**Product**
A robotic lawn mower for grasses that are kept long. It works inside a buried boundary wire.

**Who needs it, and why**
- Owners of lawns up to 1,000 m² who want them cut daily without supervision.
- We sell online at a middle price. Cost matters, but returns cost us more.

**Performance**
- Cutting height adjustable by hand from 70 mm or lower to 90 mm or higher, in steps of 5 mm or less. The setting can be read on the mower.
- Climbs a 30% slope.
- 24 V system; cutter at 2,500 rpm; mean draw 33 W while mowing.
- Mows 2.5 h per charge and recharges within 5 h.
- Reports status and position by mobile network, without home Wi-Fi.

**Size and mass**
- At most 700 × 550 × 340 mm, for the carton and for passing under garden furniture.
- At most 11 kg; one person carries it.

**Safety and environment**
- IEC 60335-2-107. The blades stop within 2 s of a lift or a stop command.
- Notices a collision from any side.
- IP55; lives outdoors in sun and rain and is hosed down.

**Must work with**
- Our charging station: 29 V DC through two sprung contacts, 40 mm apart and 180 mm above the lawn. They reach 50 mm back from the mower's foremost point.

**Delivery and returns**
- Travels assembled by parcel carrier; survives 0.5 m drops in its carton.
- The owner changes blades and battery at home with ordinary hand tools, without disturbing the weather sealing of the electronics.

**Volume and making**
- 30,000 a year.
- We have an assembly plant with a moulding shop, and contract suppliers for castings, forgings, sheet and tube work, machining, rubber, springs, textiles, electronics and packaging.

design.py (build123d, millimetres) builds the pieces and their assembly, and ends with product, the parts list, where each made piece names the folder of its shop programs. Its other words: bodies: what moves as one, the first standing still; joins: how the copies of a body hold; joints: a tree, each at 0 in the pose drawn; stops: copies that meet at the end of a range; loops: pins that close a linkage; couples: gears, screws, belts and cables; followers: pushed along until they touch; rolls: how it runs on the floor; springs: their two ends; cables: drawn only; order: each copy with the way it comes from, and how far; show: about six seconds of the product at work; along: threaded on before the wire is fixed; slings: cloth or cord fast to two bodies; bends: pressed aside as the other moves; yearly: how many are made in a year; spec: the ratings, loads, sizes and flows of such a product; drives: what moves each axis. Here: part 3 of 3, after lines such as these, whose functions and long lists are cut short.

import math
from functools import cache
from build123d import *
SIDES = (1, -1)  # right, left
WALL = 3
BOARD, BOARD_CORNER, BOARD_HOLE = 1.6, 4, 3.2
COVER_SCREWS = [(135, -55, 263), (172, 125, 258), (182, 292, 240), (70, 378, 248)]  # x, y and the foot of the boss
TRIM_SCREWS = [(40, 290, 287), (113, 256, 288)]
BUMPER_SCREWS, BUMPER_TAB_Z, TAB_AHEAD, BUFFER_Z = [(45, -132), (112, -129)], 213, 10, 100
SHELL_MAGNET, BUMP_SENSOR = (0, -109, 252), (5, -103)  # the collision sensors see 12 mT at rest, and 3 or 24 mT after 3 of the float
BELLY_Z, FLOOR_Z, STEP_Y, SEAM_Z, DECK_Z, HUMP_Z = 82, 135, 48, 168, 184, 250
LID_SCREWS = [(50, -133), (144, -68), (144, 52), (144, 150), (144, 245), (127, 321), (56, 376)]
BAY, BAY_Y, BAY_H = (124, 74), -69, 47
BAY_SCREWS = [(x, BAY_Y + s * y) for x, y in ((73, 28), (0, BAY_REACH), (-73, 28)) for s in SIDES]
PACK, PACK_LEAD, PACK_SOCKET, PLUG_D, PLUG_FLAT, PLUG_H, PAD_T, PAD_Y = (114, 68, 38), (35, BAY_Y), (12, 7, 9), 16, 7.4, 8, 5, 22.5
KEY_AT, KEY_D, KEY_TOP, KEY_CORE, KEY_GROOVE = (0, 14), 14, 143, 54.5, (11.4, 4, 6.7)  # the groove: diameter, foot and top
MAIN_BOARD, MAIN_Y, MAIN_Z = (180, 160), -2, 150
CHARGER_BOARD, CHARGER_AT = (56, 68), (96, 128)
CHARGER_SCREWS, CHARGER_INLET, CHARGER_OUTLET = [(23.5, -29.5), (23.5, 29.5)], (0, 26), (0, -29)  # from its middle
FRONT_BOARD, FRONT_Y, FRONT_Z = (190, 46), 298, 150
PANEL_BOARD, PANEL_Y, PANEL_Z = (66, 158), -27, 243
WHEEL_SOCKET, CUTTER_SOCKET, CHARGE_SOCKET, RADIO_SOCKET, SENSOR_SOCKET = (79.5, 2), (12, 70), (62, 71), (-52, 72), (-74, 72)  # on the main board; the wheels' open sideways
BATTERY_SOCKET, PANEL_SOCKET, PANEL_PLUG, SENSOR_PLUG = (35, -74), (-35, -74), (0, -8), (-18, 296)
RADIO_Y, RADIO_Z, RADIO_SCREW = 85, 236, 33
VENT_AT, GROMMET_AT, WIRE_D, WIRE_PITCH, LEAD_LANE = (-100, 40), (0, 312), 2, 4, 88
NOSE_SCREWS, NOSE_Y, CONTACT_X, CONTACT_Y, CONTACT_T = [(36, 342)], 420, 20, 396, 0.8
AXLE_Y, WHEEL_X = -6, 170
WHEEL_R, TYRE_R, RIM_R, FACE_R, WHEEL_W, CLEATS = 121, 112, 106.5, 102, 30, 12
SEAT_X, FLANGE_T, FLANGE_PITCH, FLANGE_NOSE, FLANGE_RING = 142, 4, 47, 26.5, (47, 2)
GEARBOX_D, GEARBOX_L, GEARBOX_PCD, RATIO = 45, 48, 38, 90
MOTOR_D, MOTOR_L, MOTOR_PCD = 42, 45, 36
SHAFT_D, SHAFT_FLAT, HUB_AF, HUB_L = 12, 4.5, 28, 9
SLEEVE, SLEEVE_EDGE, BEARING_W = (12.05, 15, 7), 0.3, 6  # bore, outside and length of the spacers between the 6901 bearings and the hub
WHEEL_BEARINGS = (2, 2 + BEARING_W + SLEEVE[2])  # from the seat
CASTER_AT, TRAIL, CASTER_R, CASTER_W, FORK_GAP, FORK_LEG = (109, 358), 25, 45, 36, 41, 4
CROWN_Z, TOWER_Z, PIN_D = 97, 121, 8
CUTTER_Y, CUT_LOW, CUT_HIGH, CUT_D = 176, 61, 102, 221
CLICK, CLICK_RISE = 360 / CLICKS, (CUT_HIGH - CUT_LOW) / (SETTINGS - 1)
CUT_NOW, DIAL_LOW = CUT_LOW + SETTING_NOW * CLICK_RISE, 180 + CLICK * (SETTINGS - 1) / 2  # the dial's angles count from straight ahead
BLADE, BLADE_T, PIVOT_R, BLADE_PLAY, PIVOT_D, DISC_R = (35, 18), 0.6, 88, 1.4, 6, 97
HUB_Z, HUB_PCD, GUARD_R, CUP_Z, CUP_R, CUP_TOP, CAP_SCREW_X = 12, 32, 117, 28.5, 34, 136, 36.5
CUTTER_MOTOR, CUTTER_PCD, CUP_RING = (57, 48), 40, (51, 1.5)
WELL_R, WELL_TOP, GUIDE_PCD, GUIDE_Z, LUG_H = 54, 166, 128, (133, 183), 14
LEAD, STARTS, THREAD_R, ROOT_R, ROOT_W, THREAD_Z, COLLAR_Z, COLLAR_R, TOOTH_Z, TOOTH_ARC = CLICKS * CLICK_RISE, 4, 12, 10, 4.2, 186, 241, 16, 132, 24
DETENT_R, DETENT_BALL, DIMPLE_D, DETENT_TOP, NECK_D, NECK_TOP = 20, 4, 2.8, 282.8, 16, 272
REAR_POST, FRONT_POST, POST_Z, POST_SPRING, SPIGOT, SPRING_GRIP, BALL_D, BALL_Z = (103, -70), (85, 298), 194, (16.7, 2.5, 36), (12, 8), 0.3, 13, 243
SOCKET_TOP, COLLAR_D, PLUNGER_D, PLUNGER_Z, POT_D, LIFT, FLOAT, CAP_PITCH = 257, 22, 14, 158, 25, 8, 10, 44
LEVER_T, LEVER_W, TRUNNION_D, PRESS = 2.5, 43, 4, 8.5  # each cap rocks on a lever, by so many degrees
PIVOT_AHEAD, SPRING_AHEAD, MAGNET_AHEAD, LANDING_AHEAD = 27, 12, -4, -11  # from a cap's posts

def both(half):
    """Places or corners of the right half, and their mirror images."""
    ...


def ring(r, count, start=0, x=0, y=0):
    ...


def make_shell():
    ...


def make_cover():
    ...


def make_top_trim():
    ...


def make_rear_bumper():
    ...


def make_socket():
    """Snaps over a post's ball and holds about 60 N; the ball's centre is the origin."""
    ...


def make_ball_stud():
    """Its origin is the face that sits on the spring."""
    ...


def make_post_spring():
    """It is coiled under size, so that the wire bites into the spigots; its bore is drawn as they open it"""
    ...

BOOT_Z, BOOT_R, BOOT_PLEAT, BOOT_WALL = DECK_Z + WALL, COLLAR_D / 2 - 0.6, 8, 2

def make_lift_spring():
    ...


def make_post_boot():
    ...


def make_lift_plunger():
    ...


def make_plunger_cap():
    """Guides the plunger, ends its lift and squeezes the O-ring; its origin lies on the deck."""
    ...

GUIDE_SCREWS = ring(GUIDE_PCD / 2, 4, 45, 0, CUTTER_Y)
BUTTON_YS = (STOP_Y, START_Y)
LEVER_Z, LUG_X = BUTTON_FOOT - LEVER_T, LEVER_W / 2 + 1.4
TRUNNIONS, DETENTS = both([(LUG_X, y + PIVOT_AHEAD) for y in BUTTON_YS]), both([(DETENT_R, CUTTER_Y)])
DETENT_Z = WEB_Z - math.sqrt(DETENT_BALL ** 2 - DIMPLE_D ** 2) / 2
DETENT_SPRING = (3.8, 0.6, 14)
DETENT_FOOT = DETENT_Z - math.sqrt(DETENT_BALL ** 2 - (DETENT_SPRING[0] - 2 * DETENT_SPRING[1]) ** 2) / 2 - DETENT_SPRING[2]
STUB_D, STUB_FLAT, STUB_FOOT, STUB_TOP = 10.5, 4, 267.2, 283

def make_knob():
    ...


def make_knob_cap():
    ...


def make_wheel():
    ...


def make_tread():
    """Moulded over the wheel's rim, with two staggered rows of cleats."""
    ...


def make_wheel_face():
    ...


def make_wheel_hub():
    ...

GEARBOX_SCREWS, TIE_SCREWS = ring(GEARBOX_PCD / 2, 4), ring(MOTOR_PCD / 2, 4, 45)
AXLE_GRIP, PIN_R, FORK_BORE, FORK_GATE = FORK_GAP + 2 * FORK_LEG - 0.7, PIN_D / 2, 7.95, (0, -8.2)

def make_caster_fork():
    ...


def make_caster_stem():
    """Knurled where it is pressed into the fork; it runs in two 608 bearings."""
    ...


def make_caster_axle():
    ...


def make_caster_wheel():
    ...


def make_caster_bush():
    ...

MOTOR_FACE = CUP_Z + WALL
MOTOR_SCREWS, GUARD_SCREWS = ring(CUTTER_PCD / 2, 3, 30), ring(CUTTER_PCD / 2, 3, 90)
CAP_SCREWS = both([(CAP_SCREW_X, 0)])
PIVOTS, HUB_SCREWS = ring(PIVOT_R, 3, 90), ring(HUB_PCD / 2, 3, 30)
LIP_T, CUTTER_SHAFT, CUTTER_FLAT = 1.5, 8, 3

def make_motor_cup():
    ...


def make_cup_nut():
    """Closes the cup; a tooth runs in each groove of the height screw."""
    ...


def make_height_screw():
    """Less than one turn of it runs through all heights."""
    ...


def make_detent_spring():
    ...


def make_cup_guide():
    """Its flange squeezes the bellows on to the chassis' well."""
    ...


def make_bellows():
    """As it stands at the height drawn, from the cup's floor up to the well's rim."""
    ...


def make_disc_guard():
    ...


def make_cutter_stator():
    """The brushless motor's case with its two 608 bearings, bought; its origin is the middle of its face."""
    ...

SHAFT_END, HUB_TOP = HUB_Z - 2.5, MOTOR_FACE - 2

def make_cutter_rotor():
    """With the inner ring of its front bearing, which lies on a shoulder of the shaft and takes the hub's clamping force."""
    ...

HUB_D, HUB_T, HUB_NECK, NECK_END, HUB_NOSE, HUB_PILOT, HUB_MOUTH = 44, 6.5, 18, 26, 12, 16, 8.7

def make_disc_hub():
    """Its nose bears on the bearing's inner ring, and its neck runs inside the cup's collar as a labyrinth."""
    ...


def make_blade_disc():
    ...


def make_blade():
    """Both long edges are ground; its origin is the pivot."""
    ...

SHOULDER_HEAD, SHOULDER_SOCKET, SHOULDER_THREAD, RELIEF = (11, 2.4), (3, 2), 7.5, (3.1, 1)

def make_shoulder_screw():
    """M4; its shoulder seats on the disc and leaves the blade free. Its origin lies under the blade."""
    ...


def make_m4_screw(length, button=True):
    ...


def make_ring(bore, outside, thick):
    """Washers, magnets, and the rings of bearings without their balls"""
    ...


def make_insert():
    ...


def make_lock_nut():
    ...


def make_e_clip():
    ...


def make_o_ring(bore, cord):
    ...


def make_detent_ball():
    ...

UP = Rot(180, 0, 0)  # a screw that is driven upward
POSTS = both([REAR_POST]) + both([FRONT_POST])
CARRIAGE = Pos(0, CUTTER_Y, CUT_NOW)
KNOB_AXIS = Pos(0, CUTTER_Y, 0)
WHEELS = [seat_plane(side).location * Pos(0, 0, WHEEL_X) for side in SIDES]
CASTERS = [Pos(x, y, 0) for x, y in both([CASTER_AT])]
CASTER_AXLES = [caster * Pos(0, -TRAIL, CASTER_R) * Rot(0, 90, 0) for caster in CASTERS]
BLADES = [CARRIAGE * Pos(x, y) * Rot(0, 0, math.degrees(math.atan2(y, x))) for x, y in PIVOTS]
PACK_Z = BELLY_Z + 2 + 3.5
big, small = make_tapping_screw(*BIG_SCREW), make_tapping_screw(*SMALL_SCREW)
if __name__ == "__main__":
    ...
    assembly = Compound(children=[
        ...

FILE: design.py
        *[wheel * make_wheel_hub() for wheel in WHEELS],  # Wheel hub
        *[wheel * make_wheel() for wheel in WHEELS],  # Wheel
        *[wheel * make_tread() for wheel in WHEELS],  # Tread
        *[wheel * make_wheel_face() for wheel in WHEELS],  # Wheel face
        *[wheel * Pos(0, 0, HUB_L + WALL) * make_ring(8.4, 24, 2) for wheel in WHEELS],  # Wheel washer
        *[wheel * Pos(0, 0, HUB_L + WALL + 2) * make_lock_nut() for wheel in WHEELS],  # Wheel nut
        *[caster * make_caster_fork() for caster in CASTERS],  # Caster fork
        *[caster * make_caster_stem() for caster in CASTERS],  # Caster stem
        *[caster * Pos(0, 0, z) * make_ring(8, 12.5, 7) for caster in CASTERS for z in (TOWER_Z, SEAM_Z - 7)],  # Swivel bearing inner ring
        *[caster * Pos(0, 0, z) * make_ring(12.6, 22, 7) for caster in CASTERS for z in (TOWER_Z, SEAM_Z - 7)],  # Swivel bearing outer ring
        *[caster * Pos(0, 0, SEAM_Z + 0.22) * make_e_clip() for caster in CASTERS],  # Stem clip
        *[axle * make_caster_wheel() for axle in CASTER_AXLES],  # Caster wheel
        *[axle * turn * Pos(0, 0, CASTER_W / 2) * make_caster_bush() for axle in CASTER_AXLES for turn in (Rot(0, 0, 0), UP)],  # Caster bush
        *[axle * Pos(0, 0, 0.15 - AXLE_GRIP / 2) * make_caster_axle() for axle in CASTER_AXLES],  # Caster axle
        *[axle * Pos(0, 0, 0.17 + AXLE_GRIP / 2) * make_e_clip() for axle in CASTER_AXLES],  # Axle clip
        KNOB_AXIS * make_cup_guide(),  # Cup guide-1
        *[Pos(x, y, WELL_TOP + LIP_T + WALL) * big for x, y in GUIDE_SCREWS],  # Guide screw
        CARRIAGE * Pos(0, 0, CUP_Z - LIP_T) * make_bellows(),  # Bellows-1
        CARRIAGE * make_motor_cup(),  # Motor cup-1
        CARRIAGE * make_cup_nut(),  # Cup nut-1
        *[CARRIAGE * Pos(x, y, CUP_TOP + WALL) * small for x, y in CAP_SCREWS],  # Cup screw

        CARRIAGE * Pos(0, 0, MOTOR_FACE - 0.56) * make_o_ring(*CUP_RING),  # Cup O-ring-1
        CARRIAGE * Pos(0, 0, MOTOR_FACE) * make_cutter_stator(),  # Cutter motor stator-1
        CARRIAGE * Pos(0, 0, MOTOR_FACE) * make_cutter_rotor(),  # Cutter motor rotor-1
        *[CARRIAGE * Pos(x, y, CUP_Z) * UP * make_m4_screw(8) for x, y in MOTOR_SCREWS],  # Cutter motor screw, thread lock
        CARRIAGE * make_disc_guard(),  # Disc guard-1
        *[CARRIAGE * Pos(x, y, CUP_Z - LIP_T - 2.5) * UP * make_m4_screw(12) for x, y in GUARD_SCREWS],  # Guard screw, thread lock
        CARRIAGE * make_disc_hub(),  # Disc hub-1
        CARRIAGE * Pos(0, 0, HUB_Z - WALL - 1) * make_ring(4.3, 12, 1),  # Hub washer-1
        CARRIAGE * Pos(0, 0, HUB_Z - WALL - 1) * UP * make_m4_screw(8),  # Hub screw, thread lock-1
        CARRIAGE * make_blade_disc(),  # Blade disc-1
        *[CARRIAGE * Pos(x, y, HUB_Z - WALL) * UP * make_m4_screw(8) for x, y in HUB_SCREWS],  # Disc screw, thread lock
        *[blade * Pos(0, 0, BLADE_PLAY) * UP * make_insert() for blade in BLADES],  # Blade insert
        *[blade * make_blade() for blade in BLADES],  # Blade
        *[blade * make_shoulder_screw() for blade in BLADES],  # Shoulder screw, thread lock
        KNOB_AXIS * make_height_screw(),  # Height screw-1
        KNOB_AXIS * Pos(0, 0, NECK_TOP - 5.95) * make_o_ring(13.5, 1.5),  # Neck O-ring-1
        *[Pos(x, y, DETENT_Z) * make_detent_ball() for x, y in DETENTS],  # Detent ball
        *[Pos(x, y, DETENT_FOOT) * make_detent_spring() for x, y in DETENTS],  # Detent spring
        KNOB_AXIS * make_knob(),  # Knob-1
        KNOB_AXIS * Pos(0, 0, STUB_TOP + WALL) * big,  # Knob screw-1
        KNOB_AXIS * make_knob_cap(),  # Knob cap-1
        *[Pos(x, y, PLUNGER_Z) * make_lift_plunger() for x, y in POSTS],  # Lift plunger
        *[Pos(x, y, PLUNGER_Z + 0.2) * make_ring(0, 10, 3) for x, y in POSTS],  # Plunger magnet
        *[Pos(x, y, PLUNGER_Z + WALL) * make_lift_spring() for x, y in POSTS],  # Lift spring
        *[Pos(x, y, DECK_Z) * make_plunger_cap() for x, y in POSTS],  # Plunger cap
        *[Pos(x, y, DECK_Z + 0.75) * make_o_ring(26.5, 2) for x, y in POSTS],  # Cap O-ring
        *[Pos(*p, DECK_Z + WALL) * small for x, y in POSTS for p in ring(CAP_PITCH / 2, 2, 90, x, y)],  # Cap screw
        *[Pos(x, y, POST_Z) * make_post_spring() for x, y in POSTS],  # Post spring
        *[Pos(x, y, POST_Z + POST_SPRING[2]) * make_ball_stud() for x, y in POSTS],  # Ball stud
        *[Pos(x, y, BOOT_Z) * make_post_boot() for x, y in POSTS],  # Post boot
        Pos(0, 0, 0) * make_shell(),  # Shell-1
        Pos(0, 0, 0) * make_cover(),  # Cover-1
        Pos(0, 0, 0) * make_top_trim(),  # Top trim-1
        *[Pos(x, y, z - 2.5) * UP * small for x, y, z in both(COVER_SCREWS + TRIM_SCREWS)],  # Cover screw
        Pos(0, 0, 0) * make_rear_bumper(),  # Rear bumper-1
        *[Pos(x, y, BUMPER_TAB_Z - WALL) * UP * big for x, y in both(BUMPER_SCREWS)],  # Bumper screw
        *[Pos(x, y, BALL_Z) * make_socket() for x, y in POSTS],  # Socket
        *[Pos(x, y, SOCKET_TOP - WALL) * UP * big for x, y in POSTS],  # Socket screw
        Pos(*SHELL_MAGNET) * make_ring(0, 10, 3),  # Shell magnet-1
    ])


# ---------------------------------------------------------------- product
def each(name, *numbers):
    return [f"{name}-{k}" for k in numbers]


def every(name, count):
    return each(name, *range(1, count + 1))


def made(name, material, finish, **more):
    return {name: {"folder": name.split(",")[0].lower().replace(" ", "_"), "material": material, "finish": finish, **more}}


def bought(what, *names, **more):
    return {name: {"bought": what, **more} for name in names}


def tapped(places, z0, z1, d=4, pitch=0.7):
    return [{"male": False, "d": d, "pitch": pitch, "from": [x, y, z0], "to": [x, y, z1]} for x, y in places]


def put(copies, way, travel, **more):
    return {"put": [copies] if isinstance(copies, str) else copies, "from": list(way), "travel": travel, **more}


def first(copy):
    return {"put": [copy]}


def cable(d, finish, leaves, arrives, *points):
    """A lead through points on the chassis, or on the body that a point names first."""
    places = [Vector(p[-3:]) for p in points]
    ways = [leaves, *(tuple(round(v, 2) for v in ((b - a).normalized() + (c - b).normalized()).normalized()) for a, b, c in zip(places, places[1:], places[2:])), arrives]
    return {"d": d, "finish": finish, "through": [[p[0] if len(p) > 3 else "chassis", list(p[-3:]), list(way)] for p, way in zip(points, ways)]}


CHARCOAL, BLACK, WHITE, RUBBER = "#3c3b41 plastic", "#1d1d1f plastic", "#e6e4dc plastic", "black rubber"
GEARBOX = "three-stage planetary gearbox 90:1, 45 mm"
WHEEL_MOTOR = "brushless motor 24 V 20 W 2700 rpm, 5 ohm between phases, Hall sensors as encoder"
CUTTER = "brushless motor 24 V 50 W 2500 rpm, 0.8 ohm between phases, Hall sensors as encoder, two sealed 608 bearings"
ABOVE, BELOW = (0, 0, 1), (0, 0, -1)
NAMES = ("right", "left")
DEGREES_A_MM = 360 / LEAD
SWAY = round(math.degrees(math.asin(FLOAT / (BALL_Z - POST_Z - POST_SPRING[2] / 2))))

pieces = {
    **made("Shell", "ASA", CHARCOAL), **made("Cover", "ASA", "#96e01e plastic"), **made("Top trim", "ASA", CHARCOAL), **made("Rear bumper", "ASA", CHARCOAL),
    **made("Socket", "TPU", BLACK), **made("Ball stud", "acetal (POM)", WHITE), **made("Post spring", "stainless steel 304", "stainless steel"), **made("Post boot", "rubber EPDM", RUBBER),
    **made("Lift plunger", "PA6-GF30", BLACK), **made("Lift spring", "stainless steel 304", "stainless steel"), **made("Plunger cap", "PA6-GF30", BLACK),
    **made("Lower chassis", "PP-GF30", "#2a2a2c plastic"), **made("Lid", "PP-GF30", "#2a2a2c plastic"), **made("Chassis seal", "silicone", "white rubber"),
    **made("Battery cover", "PP-GF30", BLACK), **made("Battery gasket", "foam", "black foam"), **made("Battery pad", "foam", "black foam"), **made("Safety key", "ASA", "#d8282f plastic"),
    **made("Contact holder", "PA6-GF30", BLACK), **made("Charging contact", "phosphor bronze", "nickel"),
    **made("Main board", "FR4", "green"), **made("Charger board", "FR4", "green"), **made("Sensor board", "FR4", "green"), **made("Panel board", "FR4", "green"),
    **made("Console", "ASA", CHARCOAL), **made("Indicator overlay", "PET", BLACK), **made("Light guide", "PC", "clear"), **made("Window gasket", "foam", "black foam"),
    **made("Stop button", "ASA", "#ee2b3e plastic"), **made("Start button", "ASA", "#2a2a2c plastic"), **made("Button spring", "stainless steel 304", "stainless steel"), **made("Magnet carrier", "ASA", BLACK),
    **made("Knob", "ASA", BLACK), **made("Knob cap", "ASA", BLACK), **made("Height screw", "acetal (POM)", WHITE), **made("Detent spring", "stainless steel 304", "stainless steel"),
    **made("Motor flange", "PBT-GF30", BLACK), **made("Axle sleeve", "stainless steel 303", "stainless steel"), **made("Wheel hub", "sintered stainless steel", "stainless steel"), **made("Wheel", "PP", BLACK), **made("Tread", "TPE", "#242322 plastic"), **made("Wheel face", "ASA", "#d3d6d8 plastic"),
    **made("Caster fork", "PA6-GF30", BLACK), **made("Caster stem", "stainless steel 304", "stainless steel"), **made("Caster axle", "stainless steel 304", "stainless steel"),
    **made("Caster wheel", "PP", BLACK), **made("Caster bush", "acetal (POM)", WHITE),
    **made("Cup guide", "PP-GF30", BLACK), **made("Bellows", "rubber EPDM", RUBBER), **made("Motor cup", "PA6-GF30", BLACK), **made("Cup nut", "PA6-GF30", BLACK), **made("Disc guard", "PP", BLACK),
    **made("Disc hub", "aluminium 6061-T6", "aluminium", threads=tapped(HUB_SCREWS, HUB_Z, HUB_Z + HUB_T)), **made("Blade disc", "PA6-GF30", BLACK), **made("Blade", "stainless steel 420", "stainless steel"),
    **made("Shoulder screw, thread lock", "stainless steel 304", "stainless steel", threads=[{"male": True, "d": 4, "pitch": 0.7, "from": [0, 0, BLADE_PLAY + RELIEF[1]], "to": [0, 0, BLADE_PLAY + SHOULDER_THREAD]}]),
    **bought("TAPPING 4.2x13", "Lid screw", "Console screw", material="stainless steel 304", finish="blackened steel"), **bought("TAPPING 4.2x13", "Holder screw", "Battery screw", "Flange screw", "Guide screw", "Knob screw", "Bumper screw", "Socket screw", finish="stainless steel"),
    **bought("TAPPING 2.9x9.5", "Contact screw", "Main board screw", "Charger board screw", "Sensor board screw", "Lid board screw", "Light guide screw", "Button screw", "Cup screw", "Cap screw", "Cover screw", finish="stainless steel"),
    **bought("ISO4762 M4x10", "Gearbox screw, thread lock", finish="stainless steel"), **bought("ISO7380 M4x8", "Cutter motor screw, thread lock", "Hub screw, thread lock", "Disc screw, thread lock", finish="stainless steel"), **bought("ISO7380 M4x12", "Guard screw, thread lock", finish="stainless steel"),
    **bought("ISO7040 M8", "Wheel nut", finish="stainless steel"), **bought("INSERT M4x8", "Blade insert"), **bought("DIN6799 7", "Stem clip", "Axle clip", finish="stainless steel"), **bought("BALL 4", "Detent ball", finish="stainless steel"),
    **bought("wide washer ISO 7093 M8", "Wheel washer", material="stainless steel 304", finish="stainless steel"), **bought("wide washer ISO 7093 M4", "Hub washer", material="stainless steel 304", finish="stainless steel"),
    **bought("bonded sealing washer M4, 4.5 x 7 x 1, stainless with an NBR lip", "Sealing washer", material="stainless steel 304", finish="stainless steel"),
    **bought("sealed ball bearing 6901-2RS", "Wheel bearing inner ring", "Wheel bearing outer ring", material="bearing steel 100Cr6", finish="steel"),
    **bought("sealed ball bearing 608-2RS", "Swivel bearing inner ring", "Swivel bearing outer ring", material="bearing steel 100Cr6", finish="steel"),
    **bought("ORING 47x2", "Flange O-ring"), **bought("ORING 51x1.5", "Cup O-ring"), **bought("ORING 11x2", "Key O-ring"), **bought("ORING 26.5x2", "Cap O-ring"), **bought("ORING 13.5x1.5", "Neck O-ring"), **bought("ORING 12x1.5", "Breather O-ring"), **bought("ORING 16x1.5", "Plug O-ring"),
    **bought("MAGNET 6x3", "Key magnet"), **bought("MAGNET 10x3", "Button magnet", "Plunger magnet", "Shell magnet"),
    **bought("radial lip seal 15 x 25 x 5, NBR", "Lip seal", material="rubber NBR", finish=RUBBER, grams=3),
    **bought("snap-in membrane vent for a 12 mm hole, IP67", "Breather", material="PA6", finish=BLACK, grams=2), **bought("two-wire sealing grommet for a 12 mm hole, EPDM", "Grommet", material="rubber EPDM", finish=RUBBER, grams=1),
    **bought("lithium-ion battery pack 24 V 4.0 Ah (6S2P 18650, 86 Wh) with protection board and thermistor", "Battery", finish="#2f6fb5 plastic", grams=680),
    **bought("sealed three-pole blind-mate plug 10 A, snap-in for a 16 mm hole", "Battery plug", material="PA6", finish=BLACK, grams=4),
    **bought("4G and GNSS radio module 5 V 2 W with its antennas", "Radio module", finish="#1f6b3a plastic", grams=30),
    **bought(GEARBOX, "Gearbox", material="steel", finish="steel", grams=220, threads=tapped(GEARBOX_SCREWS, 0, -9) + tapped(TIE_SCREWS, -GEARBOX_L, 8 - GEARBOX_L, 3, 0.5)),
    **bought(GEARBOX, "Sun pinion", material="steel", finish="steel", grams=6), **bought("ISO4762 M3x50", "Wheel motor screw, thread lock", finish="stainless steel"),
    **bought(GEARBOX, "Gearbox output", material="steel", finish="steel", grams=150, threads=[{"male": True, "d": 8, "pitch": 1.25, "from": [0, 0, WHEEL_X - SEAT_X + HUB_L + 2.5], "to": [0, 0, WHEEL_X - SEAT_X + 24.6]}]),
    **bought(WHEEL_MOTOR, "Wheel motor stator", material="steel", finish="black paint", grams=200), **bought(WHEEL_MOTOR, "Wheel motor rotor", material="steel", finish="steel", grams=70),
    **bought(CUTTER, "Cutter motor stator", material="steel", finish="black paint", grams=420, threads=tapped(MOTOR_SCREWS + GUARD_SCREWS, 0, 7.5)),
    **bought(CUTTER, "Cutter motor rotor", material="steel", finish="steel", grams=170, threads=tapped([(0, 0)], SHAFT_END - MOTOR_FACE, SHAFT_END - MOTOR_FACE + 12)),
}

bodies = {
    "chassis": ["Lower chassis-1"],
    "carriage": ["Motor cup-1", "Bellows-1", "Cup O-ring-1", "Cup nut-1", *every("Cup screw", 2), "Cutter motor stator-1", *every("Cutter motor screw, thread lock", 3), "Disc guard-1", *every("Guard screw, thread lock", 3)],
    "disc": ["Cutter motor rotor-1", "Disc hub-1", "Hub washer-1", "Hub screw, thread lock-1", "Blade disc-1", *every("Disc screw, thread lock", 3), *every("Blade insert", 3), *every("Shoulder screw, thread lock", 3)],
    "knob": ["Height screw-1", "Neck O-ring-1", "Knob-1", "Knob screw-1", "Knob cap-1"],
    "key": ["Safety key-1", "Key magnet-1", "Key O-ring-1"],
    "shell": ["Shell-1", "Cover-1", "Top trim-1", *every("Cover screw", 12), "Rear bumper-1", *every("Bumper screw", 4), *every("Socket", 4), *every("Socket screw", 4), "Shell magnet-1"],
}
joints = [
    {"name": "height knob", "type": "hinge", "on": "chassis", "moves": "knob", "at": [0, CUTTER_Y, NECK_TOP], "axis": [0, 0, 1],
     "range": [(CUT_NOW - CUT_HIGH) * DEGREES_A_MM, (CUT_NOW - CUT_LOW) * DEGREES_A_MM], "holds_by": ["Detent ball-1", "Knob-1"]},
    {"name": "cutting height", "type": "slide", "on": "chassis", "moves": "carriage", "at": [0, CUTTER_Y, WELL_TOP], "axis": [0, 0, 1], "range": [CUT_LOW - CUT_NOW, CUT_HIGH - CUT_NOW]},
    {"name": "safety key", "type": "slide", "on": "chassis", "moves": "key", "at": [*KEY_AT, BELLY_Z + 3], "axis": [0, 0, -1], "range": [0, KEY_TOP - BELLY_Z], "comes_out": True, "holds_by": ["Key O-ring-1", "Lower chassis-1"]},
    {"name": "disc", "type": "hinge", "on": "carriage", "moves": "disc", "at": [0, CUTTER_Y, CUT_NOW + MOTOR_FACE], "axis": [0, 0, -1]},
]
stops = [{"joint": "cutting height", "at": CUT_LOW - CUT_NOW, "between": ["Motor cup-1", "Cup guide-1"]}, {"joint": "cutting height", "at": CUT_HIGH - CUT_NOW, "between": ["Cup nut-1", "Height screw-1"]},
         {"joint": "safety key", "at": 0, "between": ["Safety key-1", "Lower chassis-1"]}]
couples = [{"follows": "cutting height", "drive": "height knob", "ratio": -1 / DEGREES_A_MM, "starts": STARTS, "between": ["Cup nut-1", "Height screw-1"]}]
drives = [{"joint": "disc", "by": ["Cutter motor stator-1", "Cutter motor rotor-1"], "rated": 0.18, "peak": 0.35, "speed": 2500 * 6}]
joins = [["Battery plug-1", "Lower chassis-1", "snap"], ["Breather-1", "Lid-1", "snap"], ["Grommet-1", "Lid-1", "snap"], ["Key magnet-1", "Safety key-1", "glue"], ["Shell magnet-1", "Shell-1", "glue"],
         ["Indicator overlay-1", "Console-1", "glue"], ["Window gasket-1", "Light guide-1", "glue"], ["Knob cap-1", "Knob-1", "snap"], *[[pad, "Battery-1", "glue"] for pad in every("Battery pad", 4)]]
slings = [["Bellows-1", "chassis", "carriage"]]  # bellows and boots are pleated rubber, never taut
loops, bends, springs, followers, subassemblies = [], [], [], [], []

for k, (x, y) in enumerate(DETENTS, 1):
    body = f"detent {k}"
    bodies[body] = [f"Detent ball-{k}"]
    joints.append({"name": body, "type": "slide", "on": "chassis", "moves": body, "at": [x, y, DETENT_Z], "axis": [0, 0, -1], "range": [0, 0.7]})
    followers.append({"joint": body, "between": [f"Detent ball-{k}", "Knob-1"], "toward": -1})
    springs.append({"copy": f"Detent spring-{k}", "from": ["chassis", [x, y, DETENT_FOOT]], "to": [body, [x, y, DETENT_FOOT + DETENT_SPRING[2]]]})

for k, (x, y) in enumerate(PIVOTS, 1):
    bodies[f"blade {k}"] = [f"Blade-{k}"]
    joints.append({"name": f"blade {k}", "type": "hinge", "on": "disc", "moves": f"blade {k}", "at": [x, CUTTER_Y + y, CUT_NOW], "axis": [0, 0, 1], "slack": True})
    joins.append([f"Blade insert-{k}", "Blade disc-1", "press"])  # knurled, and melted in

for k, (name, y) in enumerate(zip(("Stop", "Start"), BUTTON_YS), 1):
    body = f"{name.lower()} button"
    bodies[body] = [f"{name} button-1", f"Magnet carrier-{k}", f"Button magnet-{k}", *each("Button screw", 2 * k - 1, 2 * k)]
    joints.append({"name": body, "type": "hinge", "on": "chassis", "moves": body, "at": [LUG_X, y + PIVOT_AHEAD, LEVER_Z], "axis": [1, 0, 0], "range": [0, PRESS]})
    stops += [{"joint": body, "at": 0, "between": [f"Magnet carrier-{k}", "Console-1"]}, {"joint": body, "at": PRESS, "between": [f"{name} button-1", "Console-1"]}]
    springs.append({"copy": f"Button spring-{k}", "from": ["chassis", [0, y + SPRING_AHEAD, HUMP_Z]], "to": [body, [0, y + SPRING_AHEAD, LEVER_Z]]})
    joins.append([f"Button magnet-{k}", f"Magnet carrier-{k}", "glue"])

for k, (name, side) in enumerate(zip(NAMES, SIDES), 1):
    wheel, rotor, swivel, roller = f"{name} wheel", f"{name} rotor", f"{name} caster swivel", f"{name} caster wheel"
    pair, out, back, (cx, cy) = (2 * k - 1, 2 * k), (side, 0, 0), (-side, 0, 0), both([CASTER_AT])[k - 1]
    bodies[wheel] = [*(f"{n}-{k}" for n in ("Gearbox output", "Wheel hub", "Wheel", "Tread", "Wheel face", "Wheel washer", "Wheel nut")), *each("Wheel bearing inner ring", *pair), *each("Axle sleeve", *pair)]
    bodies[rotor] = [f"Wheel motor rotor-{k}", f"Sun pinion-{k}"]
    bodies[swivel] = [*(f"{n}-{k}" for n in ("Caster fork", "Caster stem", "Stem clip", "Caster axle", "Axle clip")), *each("Swivel bearing inner ring", *pair)]
    bodies[roller] = [f"Caster wheel-{k}", *each("Caster bush", *pair)]
    joints += [{"name": wheel, "type": "hinge", "on": "chassis", "moves": wheel, "at": [side * (SEAT_X + (sum(WHEEL_BEARINGS) + BEARING_W) / 2), AXLE_Y, WHEEL_R], "axis": [-1, 0, 0]},
               {"name": rotor, "type": "hinge", "on": "chassis", "moves": rotor, "at": [side * (SEAT_X - GEARBOX_L - 3), AXLE_Y, WHEEL_R], "axis": [-1, 0, 0]},
               {"name": swivel, "type": "hinge", "on": "chassis", "moves": swivel, "at": [cx, cy, (TOWER_Z + SEAM_Z) / 2], "axis": [0, 0, 1]},
               {"name": roller, "type": "hinge", "on": swivel, "moves": roller, "at": [cx, cy - TRAIL, CASTER_R], "axis": [-1, 0, 0]}]
    couples.append({"follows": rotor, "drive": wheel, "ratio": RATIO, "between": [f"Sun pinion-{k}", f"Gearbox output-{k}"], "unit": True})
    drives.append({"joint": wheel, "by": [f"Wheel motor stator-{k}", f"Wheel motor rotor-{k}"], "rated": 2.5, "peak": 5, "speed": 180})
    joins += [[f"Sun pinion-{k}", f"Wheel motor rotor-{k}", "press"], [f"Tread-{k}", f"Wheel-{k}", "overmould"], [f"Wheel face-{k}", f"Wheel-{k}", "snap"], [f"Lip seal-{k}", f"Motor flange-{k}", "press"], [f"Caster stem-{k}", f"Caster fork-{k}", "press"],
              [f"Stem clip-{k}", f"Caster stem-{k}", "snap"], [f"Axle clip-{k}", f"Caster axle-{k}", "snap"]]
    for n in pair:  # the outer rings sit in seats as moulded and the inner rings are push fits; shoulders, sleeves and clip shut them in
        joins += [[f"Wheel bearing outer ring-{n}", f"Motor flange-{k}", "press"], [f"Wheel bearing inner ring-{n}", f"Gearbox output-{k}", "press"], [f"Swivel bearing outer ring-{n}", "Lower chassis-1", "press"],
                  [f"Swivel bearing inner ring-{n}", f"Caster stem-{k}", "press"], [f"Caster bush-{n}", f"Caster wheel-{k}", "press"]]
    four = range(4 * k - 3, 4 * k + 1)
    bearing = lambda n: [f"Wheel bearing inner ring-{n}", f"Wheel bearing outer ring-{n}"]
    subassemblies += [
        {"group": f"{name} drive", "steps": [first(f"Motor flange-{k}"), put(bearing(pair[0]), back, 20), put(f"Flange O-ring-{k}", back, 10),
                                             put([f"{n}-{k}" for n in ("Gearbox", "Gearbox output", "Sun pinion")], back, 60), put(each("Sealing washer", *four), out, 30), put(each("Gearbox screw, thread lock", *four), out, 30),
                                             put(f"Axle sleeve-{pair[0]}", out, 50), put(bearing(pair[1]), out, 45), put(f"Axle sleeve-{pair[1]}", out, 40), put(f"Lip seal-{k}", out, 40),
                                             put([f"Wheel motor stator-{k}", f"Wheel motor rotor-{k}"], back, 25), put(each("Wheel motor screw, thread lock", *four), back, 55)]},
        {"group": wheel, "steps": [first(f"Wheel-{k}"), {"put": [f"Tread-{k}"], "in_place": "poured"}, put(f"Wheel hub-{k}", back, 20)]},  # the tread is injected over the wheel
        {"group": roller, "steps": [first(f"Caster wheel-{k}"), put(f"Caster bush-{pair[0]}", (1, 0, 0), 20), put(f"Caster bush-{pair[1]}", (-1, 0, 0), 20)]},
        {"group": f"{name} caster", "steps": [first(f"Caster fork-{k}"), put(f"Caster stem-{k}", ABOVE, 30), put(f"@{roller}", BELOW, 70), put(f"Caster axle-{k}", (-1, 0, 0), 60), put(f"Axle clip-{k}", ABOVE, 15)]}]

# The shell floats on four posts, and rises at either end with two plungers. A post's spring bends any way
LOWERED = {"right rear lift": 0, "left rear lift": 0, "right front lift": 0}  # the fourth follows
SEATED = {**LOWERED, "shell.turn": 0}
for k, (x, y) in enumerate(POSTS, 1):
    end, far = ("rear", "front") if y < 0 else ("front", "rear")
    post, foot, middle = f"{NAMES[x < 0]} {end} post", f"{NAMES[x < 0]} {end} lift", [x, y, POST_Z + POST_SPRING[2] / 2]
    bodies[f"{post} spring"], bodies[post] = [f"Post spring-{k}"], [f"Ball stud-{k}"]
    bodies[foot] = [f"Lift plunger-{k}", f"Plunger magnet-{k}"]
    joints.append({"name": foot, "type": "slide", "on": "chassis", "moves": foot, "at": [x, y, DECK_Z + 4], "axis": [0, 0, 1], "range": [0, LIFT],
                   "after": {f"right {far} lift": 0, f"left {far} lift": 0, "shell.turn": 0, "right rear post pitch": 0, "right rear post roll": 0}})
    stops += [{"joint": foot, "at": 0, "between": [f"Lift plunger-{k}", "Lid-1"]}, {"joint": foot, "at": LIFT, "between": [f"Lift plunger-{k}", f"Plunger cap-{k}"]}]
    springs.append({"copy": f"Lift spring-{k}", "from": [foot, [x, y, PLUNGER_Z + WALL]], "to": ["chassis", [x, y, DECK_Z]]})
    joins.append([f"Plunger magnet-{k}", f"Lift plunger-{k}", "glue"])
    bending = {"type": "hinge", "at": middle, "range": [-SWAY, SWAY], "flexes": f"Post spring-{k}"}
    joints += [{"name": f"{post} pitch", "on": foot, "moves": f"{post} spring", "axis": [1, 0, 0], **bending, "after": {**SEATED, f"{post} roll": 0}},
               {"name": f"{post} roll", "on": f"{post} spring", "moves": post, "axis": [0, 1, 0], **bending, "after": {**SEATED, f"{post} pitch": 0}}]
    bends.append([f"Post boot-{k}", f"Post spring-{k}"])
    springs.append({"copy": f"Post spring-{k}", "from": [foot, [x, y, POST_Z]], "to": [post, [x, y, POST_Z + POST_SPRING[2]]]})
    # both ends of the spring are wound on to spigots, and both cuffs of the boot are stretched over collars
    joins += [[f"Post spring-{k}", f"Ball stud-{k}", "press"], [f"Post boot-{k}", f"Plunger cap-{k}", "press"]]
    slings.append([f"Post boot-{k}", "chassis", post])
    if k == 1:  # all four sockets snap over their balls alike, and pull off by hand
        joints.append({"name": "shell", "type": "ball", "on": post, "moves": "shell", "at": [x, y, BALL_Z], "axis": [0, 0, 1], "range": {"tilt": [-SWAY, SWAY], "lean": [-SWAY, SWAY], "turn": [-2, 2]}, "after": LOWERED})
    else:
        loops.append({"type": "ball", "between": ["shell", post], "at": [x, y, BALL_Z], "axis": [0, 0, 1]})

swivel_bearings = lambda *numbers: each("Swivel bearing inner ring", *numbers) + each("Swivel bearing outer ring", *numbers)
order = [
    *subassemblies,
    {"group": "cup", "steps": [first("Motor cup-1"), put("Cup O-ring-1", ABOVE, 120), put(["Cutter motor stator-1", "Cutter motor rotor-1"], ABOVE, 140), put(every("Cutter motor screw, thread lock", 3), BELOW, 30), put("Cup nut-1", ABOVE, 20), put(every("Cup screw", 2), ABOVE, 20),
                               put("Height screw-1", ABOVE, 40, lead=LEAD, at=[0, CUTTER_Y, 0]), put("Neck O-ring-1", ABOVE, 25)]},
    {"group": "disc", "steps": [first("Blade disc-1"), put(every("Blade insert", 3), BELOW, 15), put(every("Blade", 3), BELOW, 10), put(every("Shoulder screw, thread lock", 3), BELOW, 15)]},
    {"group": "battery", "steps": [first("Battery-1"), put(each("Battery pad", 1, 2), BELOW, 10), put(each("Battery pad", 3, 4), ABOVE, 10)]},
    {"group": "battery plug", "steps": [first("Battery plug-1"), put("Plug O-ring-1", ABOVE, 15)]},
    {"group": "light guide", "steps": [first("Light guide-1"), put("Window gasket-1", BELOW, 15)]},
    {"group": "key", "steps": [first("Safety key-1"), put("Key magnet-1", ABOVE, 10), put("Key O-ring-1", ABOVE, 60)]},
    *[{"group": f"carrier {k}", "steps": [first(f"Magnet carrier-{k}"), put(f"Button magnet-{k}", BELOW, 10)]} for k in (1, 2)],
    *[{"group": f"plunger {k}", "steps": [first(f"Lift plunger-{k}"), put(f"Plunger magnet-{k}", BELOW, 10), put(f"Lift spring-{k}", ABOVE, 50)]} for k in range(1, 5)],
    {"group": "console", "steps": [first("Console-1"), put("Indicator overlay-1", ABOVE, 15), put("Stop button-1", ABOVE, 40), put("Start button-1", ABOVE, 40),
                                   put("@carrier 1", BELOW, 20), put("@carrier 2", BELOW, 20), put(every("Button screw", 4), BELOW, 25)]},
    {"group": "lid", "steps": [first("Lid-1"), put("Breather O-ring-1", ABOVE, 10), put(["Breather-1", "Grommet-1"], ABOVE, 15), put("@light guide", ABOVE, 20), put(every("Light guide screw", 2), ABOVE, 20),
                               put(["Panel board-1", "Radio module-1"], BELOW, 90), put(every("Lid board screw", 6), BELOW, 90), put(every("Button spring", 2), ABOVE, 15),
                               put("@console", ABOVE, 45), put(every("Console screw", 4), ABOVE, 50), put("Contact holder-1", ABOVE, 20), put(every("Holder screw", 2), ABOVE, 20),
                               put(every("Charging contact", 2), ABOVE, 20), put(every("Contact screw", 4), ABOVE, 20), *[put(f"@plunger {k}", ABOVE, 35) for k in range(1, 5)],
                               put(every("Cap O-ring", 4), ABOVE, 30), put(every("Plunger cap", 4), ABOVE, 45), put(every("Cap screw", 8), ABOVE, 25),
                               put(every("Post spring", 4), ABOVE, 20), put(every("Ball stud", 4), ABOVE, 20), put(every("Post boot", 4), ABOVE, 70)]},
    {"group": "shell", "steps": [first("Shell-1"), put("Cover-1", ABOVE, 90), put("Top trim-1", ABOVE, 40), put(every("Cover screw", 12), BELOW, 200), put("Rear bumper-1", BELOW, 60), put(every("Bumper screw", 4), BELOW, 150),
                                 put(every("Socket", 4), BELOW, 200), put(every("Socket screw", 4), BELOW, 200), put("Shell magnet-1", BELOW, 200)]},
    first("Lower chassis-1"),
    put(swivel_bearings(1, 3), BELOW, 20), put(swivel_bearings(2, 4), ABOVE, 20), put("@battery plug", BELOW, 60),
    put("@right drive", (1, 0, 0), 110), put(each("Flange screw", 1, 2, 3, 4), (1, 0, 0), 30), put("@left drive", (-1, 0, 0), 110), put(each("Flange screw", 5, 6, 7, 8), (-1, 0, 0), 30),
    put("Bellows-1", ABOVE, 70), put("Cup guide-1", ABOVE, 45), put(every("Guide screw", 4), ABOVE, 25), put("@cup", ABOVE, 100),
    put(["Main board-1", "Charger board-1", "Sensor board-1"], ABOVE, 30), put(every("Main board screw", 8) + every("Charger board screw", 4) + every("Sensor board screw", 4), ABOVE, 30),
    # the leads are plugged in before the lid closes; they have no steps of their own
    put("Chassis seal-1", ABOVE, 10), put("@lid", ABOVE, 140), put(every("Lid screw", 2 * len(LID_SCREWS)), ABOVE, 30),
    put(every("Detent spring", 2), ABOVE, 25), put(every("Detent ball", 2), ABOVE, 15), put("Knob-1", ABOVE, 35), put("Knob screw-1", ABOVE, 25), put("Knob cap-1", ABOVE, 15),
    put("@battery", BELOW, 60), put("Battery gasket-1", BELOW, 10), put("Battery cover-1", BELOW, 15), put(every("Battery screw", len(BAY_SCREWS)), BELOW, 20),
    put("@right caster", BELOW, 60), put("@left caster", BELOW, 60), put(every("Stem clip", 2), (1, 0, 0), 8),
    put("Disc guard-1", BELOW, 30), put(every("Guard screw, thread lock", 3), BELOW, 35), put("Disc hub-1", BELOW, 30), put("Hub washer-1", BELOW, 10), put("Hub screw, thread lock-1", BELOW, 20), put("@disc", BELOW, 20), put(every("Disc screw, thread lock", 3), BELOW, 20),
    *[step for k, (name, side) in enumerate(zip(NAMES, SIDES), 1) for step in (put(f"@{name} wheel", (side, 0, 0), 35), *(put(f"{n}-{k}", (side, 0, 0), 25) for n in ("Wheel washer", "Wheel nut", "Wheel face")))],
    put("@shell", ABOVE, 240), put("@key", BELOW, 70),
]

# Electrics.
# Rails: +24V from the battery (21 to 25.2 V, 7.5 A fuse; the safety key's reed switch closes its MOSFET); +5V, 1 A, from a TPS5430 for radio and Hall sensors;
#   +3V3, 0.2 A, from an AMS1117 for controller, accelerometer and gates.
# Charger board: a TPS54360 makes 25 V and 0.9 A at most from the station's 29 V. It feeds the battery's side of the key's MOSFET (seven-core lead), and the key opens its inlet too.
# Drives: an L6234 bridge (4 A, 5 A peak) for each wheel motor (0.8 A, 1.5 A peak, 2.9 A when it brakes); three BTN8982 half bridges for the cutter (2.6 A at 20.3 V), which the
#   controller's comparator holds to 5 A. Each eight-core lead carries the phases and the Hall sensors, which serve as encoder.
# Sensors: two lift switches and two loop coils on the sensor board (six-core lead); two more lift switches, the rear coil and the accelerometer on the main board; stop, start and collision
#   sensors and the lamps on the panel board (ten-core lead); the battery's thermistor on its white wire.
# Stop circuit, past the controller: a press on stop, a lost magnet or a failed sensor clears a latch, which only the start button sets again. Without it gates make both wheel
#   bridges short their windings. Without it, any lift switch or the supply, the cutter's bridge turns off, and a relay falls back and brakes the disc through three resistors in 2 s.
SOCKET_Z, PLUG_TOP = MAIN_Z + BOARD + 9, BELLY_Z + BAY_H + PLUG_H
LOW_SOCKET_Z, BATTERY_X = SOCKET_Z - 3, BATTERY_SOCKET[0]
INLET, OUTLET = ((CHARGER_AT[0] + x, CHARGER_AT[1] + y) for x, y in (CHARGER_INLET, CHARGER_OUTLET))
cables = [
    *[cable(4, RUBBER, (-side, 0, 0), (-side, 0, 0), *((side * x, y, z) for x, y, z in ((SEAT_X - GEARBOX_L - MOTOR_L, AXLE_Y, WHEEL_R), (35, 8, 122), (49, 22, 124), (80, 21, 131), (104, 27, 141), (119, 17, 152),
                                                                                       (105, WHEEL_SOCKET[1], MAIN_Z + 5.5), (MAIN_BOARD[0] / 2, WHEEL_SOCKET[1], MAIN_Z + 5.5)))) for side in SIDES],
    cable(4, RUBBER, ABOVE, BELOW, ("carriage", 0, CUTTER_Y - 20, CUT_NOW + MOTOR_FACE + CUTTER_MOTOR[1]), ("carriage", 0, CUTTER_Y - 20, CUT_NOW + 110), ("carriage", 0, CUTTER_Y - CUP_R, CUT_NOW + 127), ("carriage", 0, CUTTER_Y - 46, CUT_NOW + 128),
          (24, 108, 210), (40, 86, 204), (28, 70, 194), (*CUTTER_SOCKET, SOCKET_Z + 14), (*CUTTER_SOCKET, SOCKET_Z)),
    # the leads to the lid lie in loops, so that it lifts 150 and tilts before they are unplugged
    cable(3.5, "grey rubber", BELOW, BELOW, (0, RADIO_Y, RADIO_Z - 3.5), (-4, RADIO_Y - 12, 216), (10, 40, 210), (30, 12, 208), (14, -8, 204), (-20, -6, 200), (-42, 20, 196), (-50, 54, 190), (*RADIO_SOCKET, SOCKET_Z + 12), (*RADIO_SOCKET, LOW_SOCKET_Z)),
    cable(3.5, "grey rubber", BELOW, BELOW, (*PANEL_PLUG, PANEL_Z - 6), (-14, -8, 222), (-42, -20, 218), (-34, -42, 216), (10, -28, 214), (42, -38, 210), (40, -66, 204), (0, -62, 198), (-28, -68, 188), (*PANEL_SOCKET, SOCKET_Z + 10), (*PANEL_SOCKET, LOW_SOCKET_Z)),
    *[cable(WIRE_D, colour, (0, -1, 0), BELOW, (s * CONTACT_X, CONTACT_Y - 17, DECK_Z + WALL + CONTACT_T + 0.6), (s * 13, 348, 194), (s * 3, 324, 201), *((s * WIRE_PITCH / 2, GROMMET_AT[1], z) for z in (191, 184, 176)),
            *((x, y, z + s * 1.5) for x, y, z in ((10, 298, 168), (34, 262, 161), (70, 252, 158), (110, 254, 157), (117, 226, 157), (80, 212, 157), (74, 188, 161))),
            (INLET[0] - 6 + s * WIRE_PITCH / 2, INLET[1] + 13, SOCKET_Z + 12), (INLET[0] + s * WIRE_PITCH / 2, INLET[1], SOCKET_Z)) for s, colour in ((1, "red rubber"), (-1, RUBBER))],
    cable(3.5, "grey rubber", ABOVE, BELOW, (*OUTLET, LOW_SOCKET_Z), (OUTLET[0] - 8, OUTLET[1] - 6, SOCKET_Z + 11), (CHARGE_SOCKET[0] + 8, CHARGE_SOCKET[1] + 6, SOCKET_Z + 11), (*CHARGE_SOCKET, LOW_SOCKET_Z)),
    cable(3.5, "grey rubber", ABOVE, BELOW, (*SENSOR_PLUG, FRONT_Z + BOARD + 6), (SENSOR_PLUG[0], SENSOR_PLUG[1] - 14, 171), (-52, 250, 163), (-LEAD_LANE, 200, 153), (-LEAD_LANE, CUTTER_Y, 152), (-LEAD_LANE, 130, 154),
          (SENSOR_SOCKET[0] - 2, SENSOR_SOCKET[1] + 30, 163), (SENSOR_SOCKET[0], SENSOR_SOCKET[1] + 14, 171), (*SENSOR_SOCKET, LOW_SOCKET_Z)),
    *[cable(WIRE_D, colour, ABOVE, BELOW, (PACK_LEAD[0] + s, BAY_Y, PACK_Z + PACK[2] + PACK_SOCKET[2]), (PACK_LEAD[0] + s, BAY_Y, PLUG_TOP - 1), (PACK_LEAD[0] + s, BAY_Y, PLUG_TOP + 1), (BATTERY_X + s, BAY_Y - 8, PLUG_TOP + 8), (BATTERY_X + s, BAY_Y - 20, PLUG_TOP + 8), (BATTERY_X + s, BAY_Y - 29, 155), (BATTERY_X + s, BAY_Y - 26, 167),
            (BATTERY_X + s, BATTERY_SOCKET[1] - 11, SOCKET_Z + 12), (BATTERY_X + s, BATTERY_SOCKET[1], SOCKET_Z)) for s, colour in ((WIRE_PITCH, "red rubber"), (0, "white rubber"), (-WIRE_PITCH, RUBBER))],
]

bump = lambda angle, lift: {**{f"{side} {end} post pitch": angle for side in NAMES for end in ("rear", "front")}, **LOWERED, "right front lift": lift}
product = {
    "name": "Robotic lawn mower",
    "yearly": 30000,
    "pieces": pieces, "bodies": bodies, "joins": joins, "joints": joints, "stops": stops, "loops": loops, "couples": couples, "drives": drives, "springs": springs, "cables": cables, "order": order,
    "followers": followers, "slings": slings, "bends": bends,
    "rolls": {"along": [0, 1, 0], "wheels": [["right wheel", "Tread-1"], ["left wheel", "Tread-2"], ["right caster wheel", "Caster wheel-1"], ["left caster wheel", "Caster wheel-2"]]},
    "show": [{"move": {"height knob": -10 * CLICK}, "seconds": 0.5}, {"move": {"height knob": 14 * CLICK}, "seconds": 0.9}, {"move": {"start button": PRESS}, "seconds": 0.2}, {"move": {"start button": 0}, "seconds": 0.2},
             {"move": {"roll": 450, "disc": 2160}, "seconds": 2, "steady": True}, {"move": {**bump(16, 0.5), "disc": 2520}, "seconds": 0.3},
             {"move": {**bump(0, 0), "right caster swivel": 180, "left caster swivel": -180, "disc": 3060}, "seconds": 0.6},
             {"move": {"roll": 250, "disc": 4140}, "seconds": 1, "steady": True}, {"move": {"stop button": PRESS, "disc": 4320}, "seconds": 0.3}, {"move": {"stop button": 0}, "seconds": 0.2}],
    "spec": {"size": [492, 631, 305], "grams": 10000, "volts": 24, "watts": 33, "run_hours": 2.5, "ip": 55, "use": "outdoor, wet", "rpm": 2500},
}
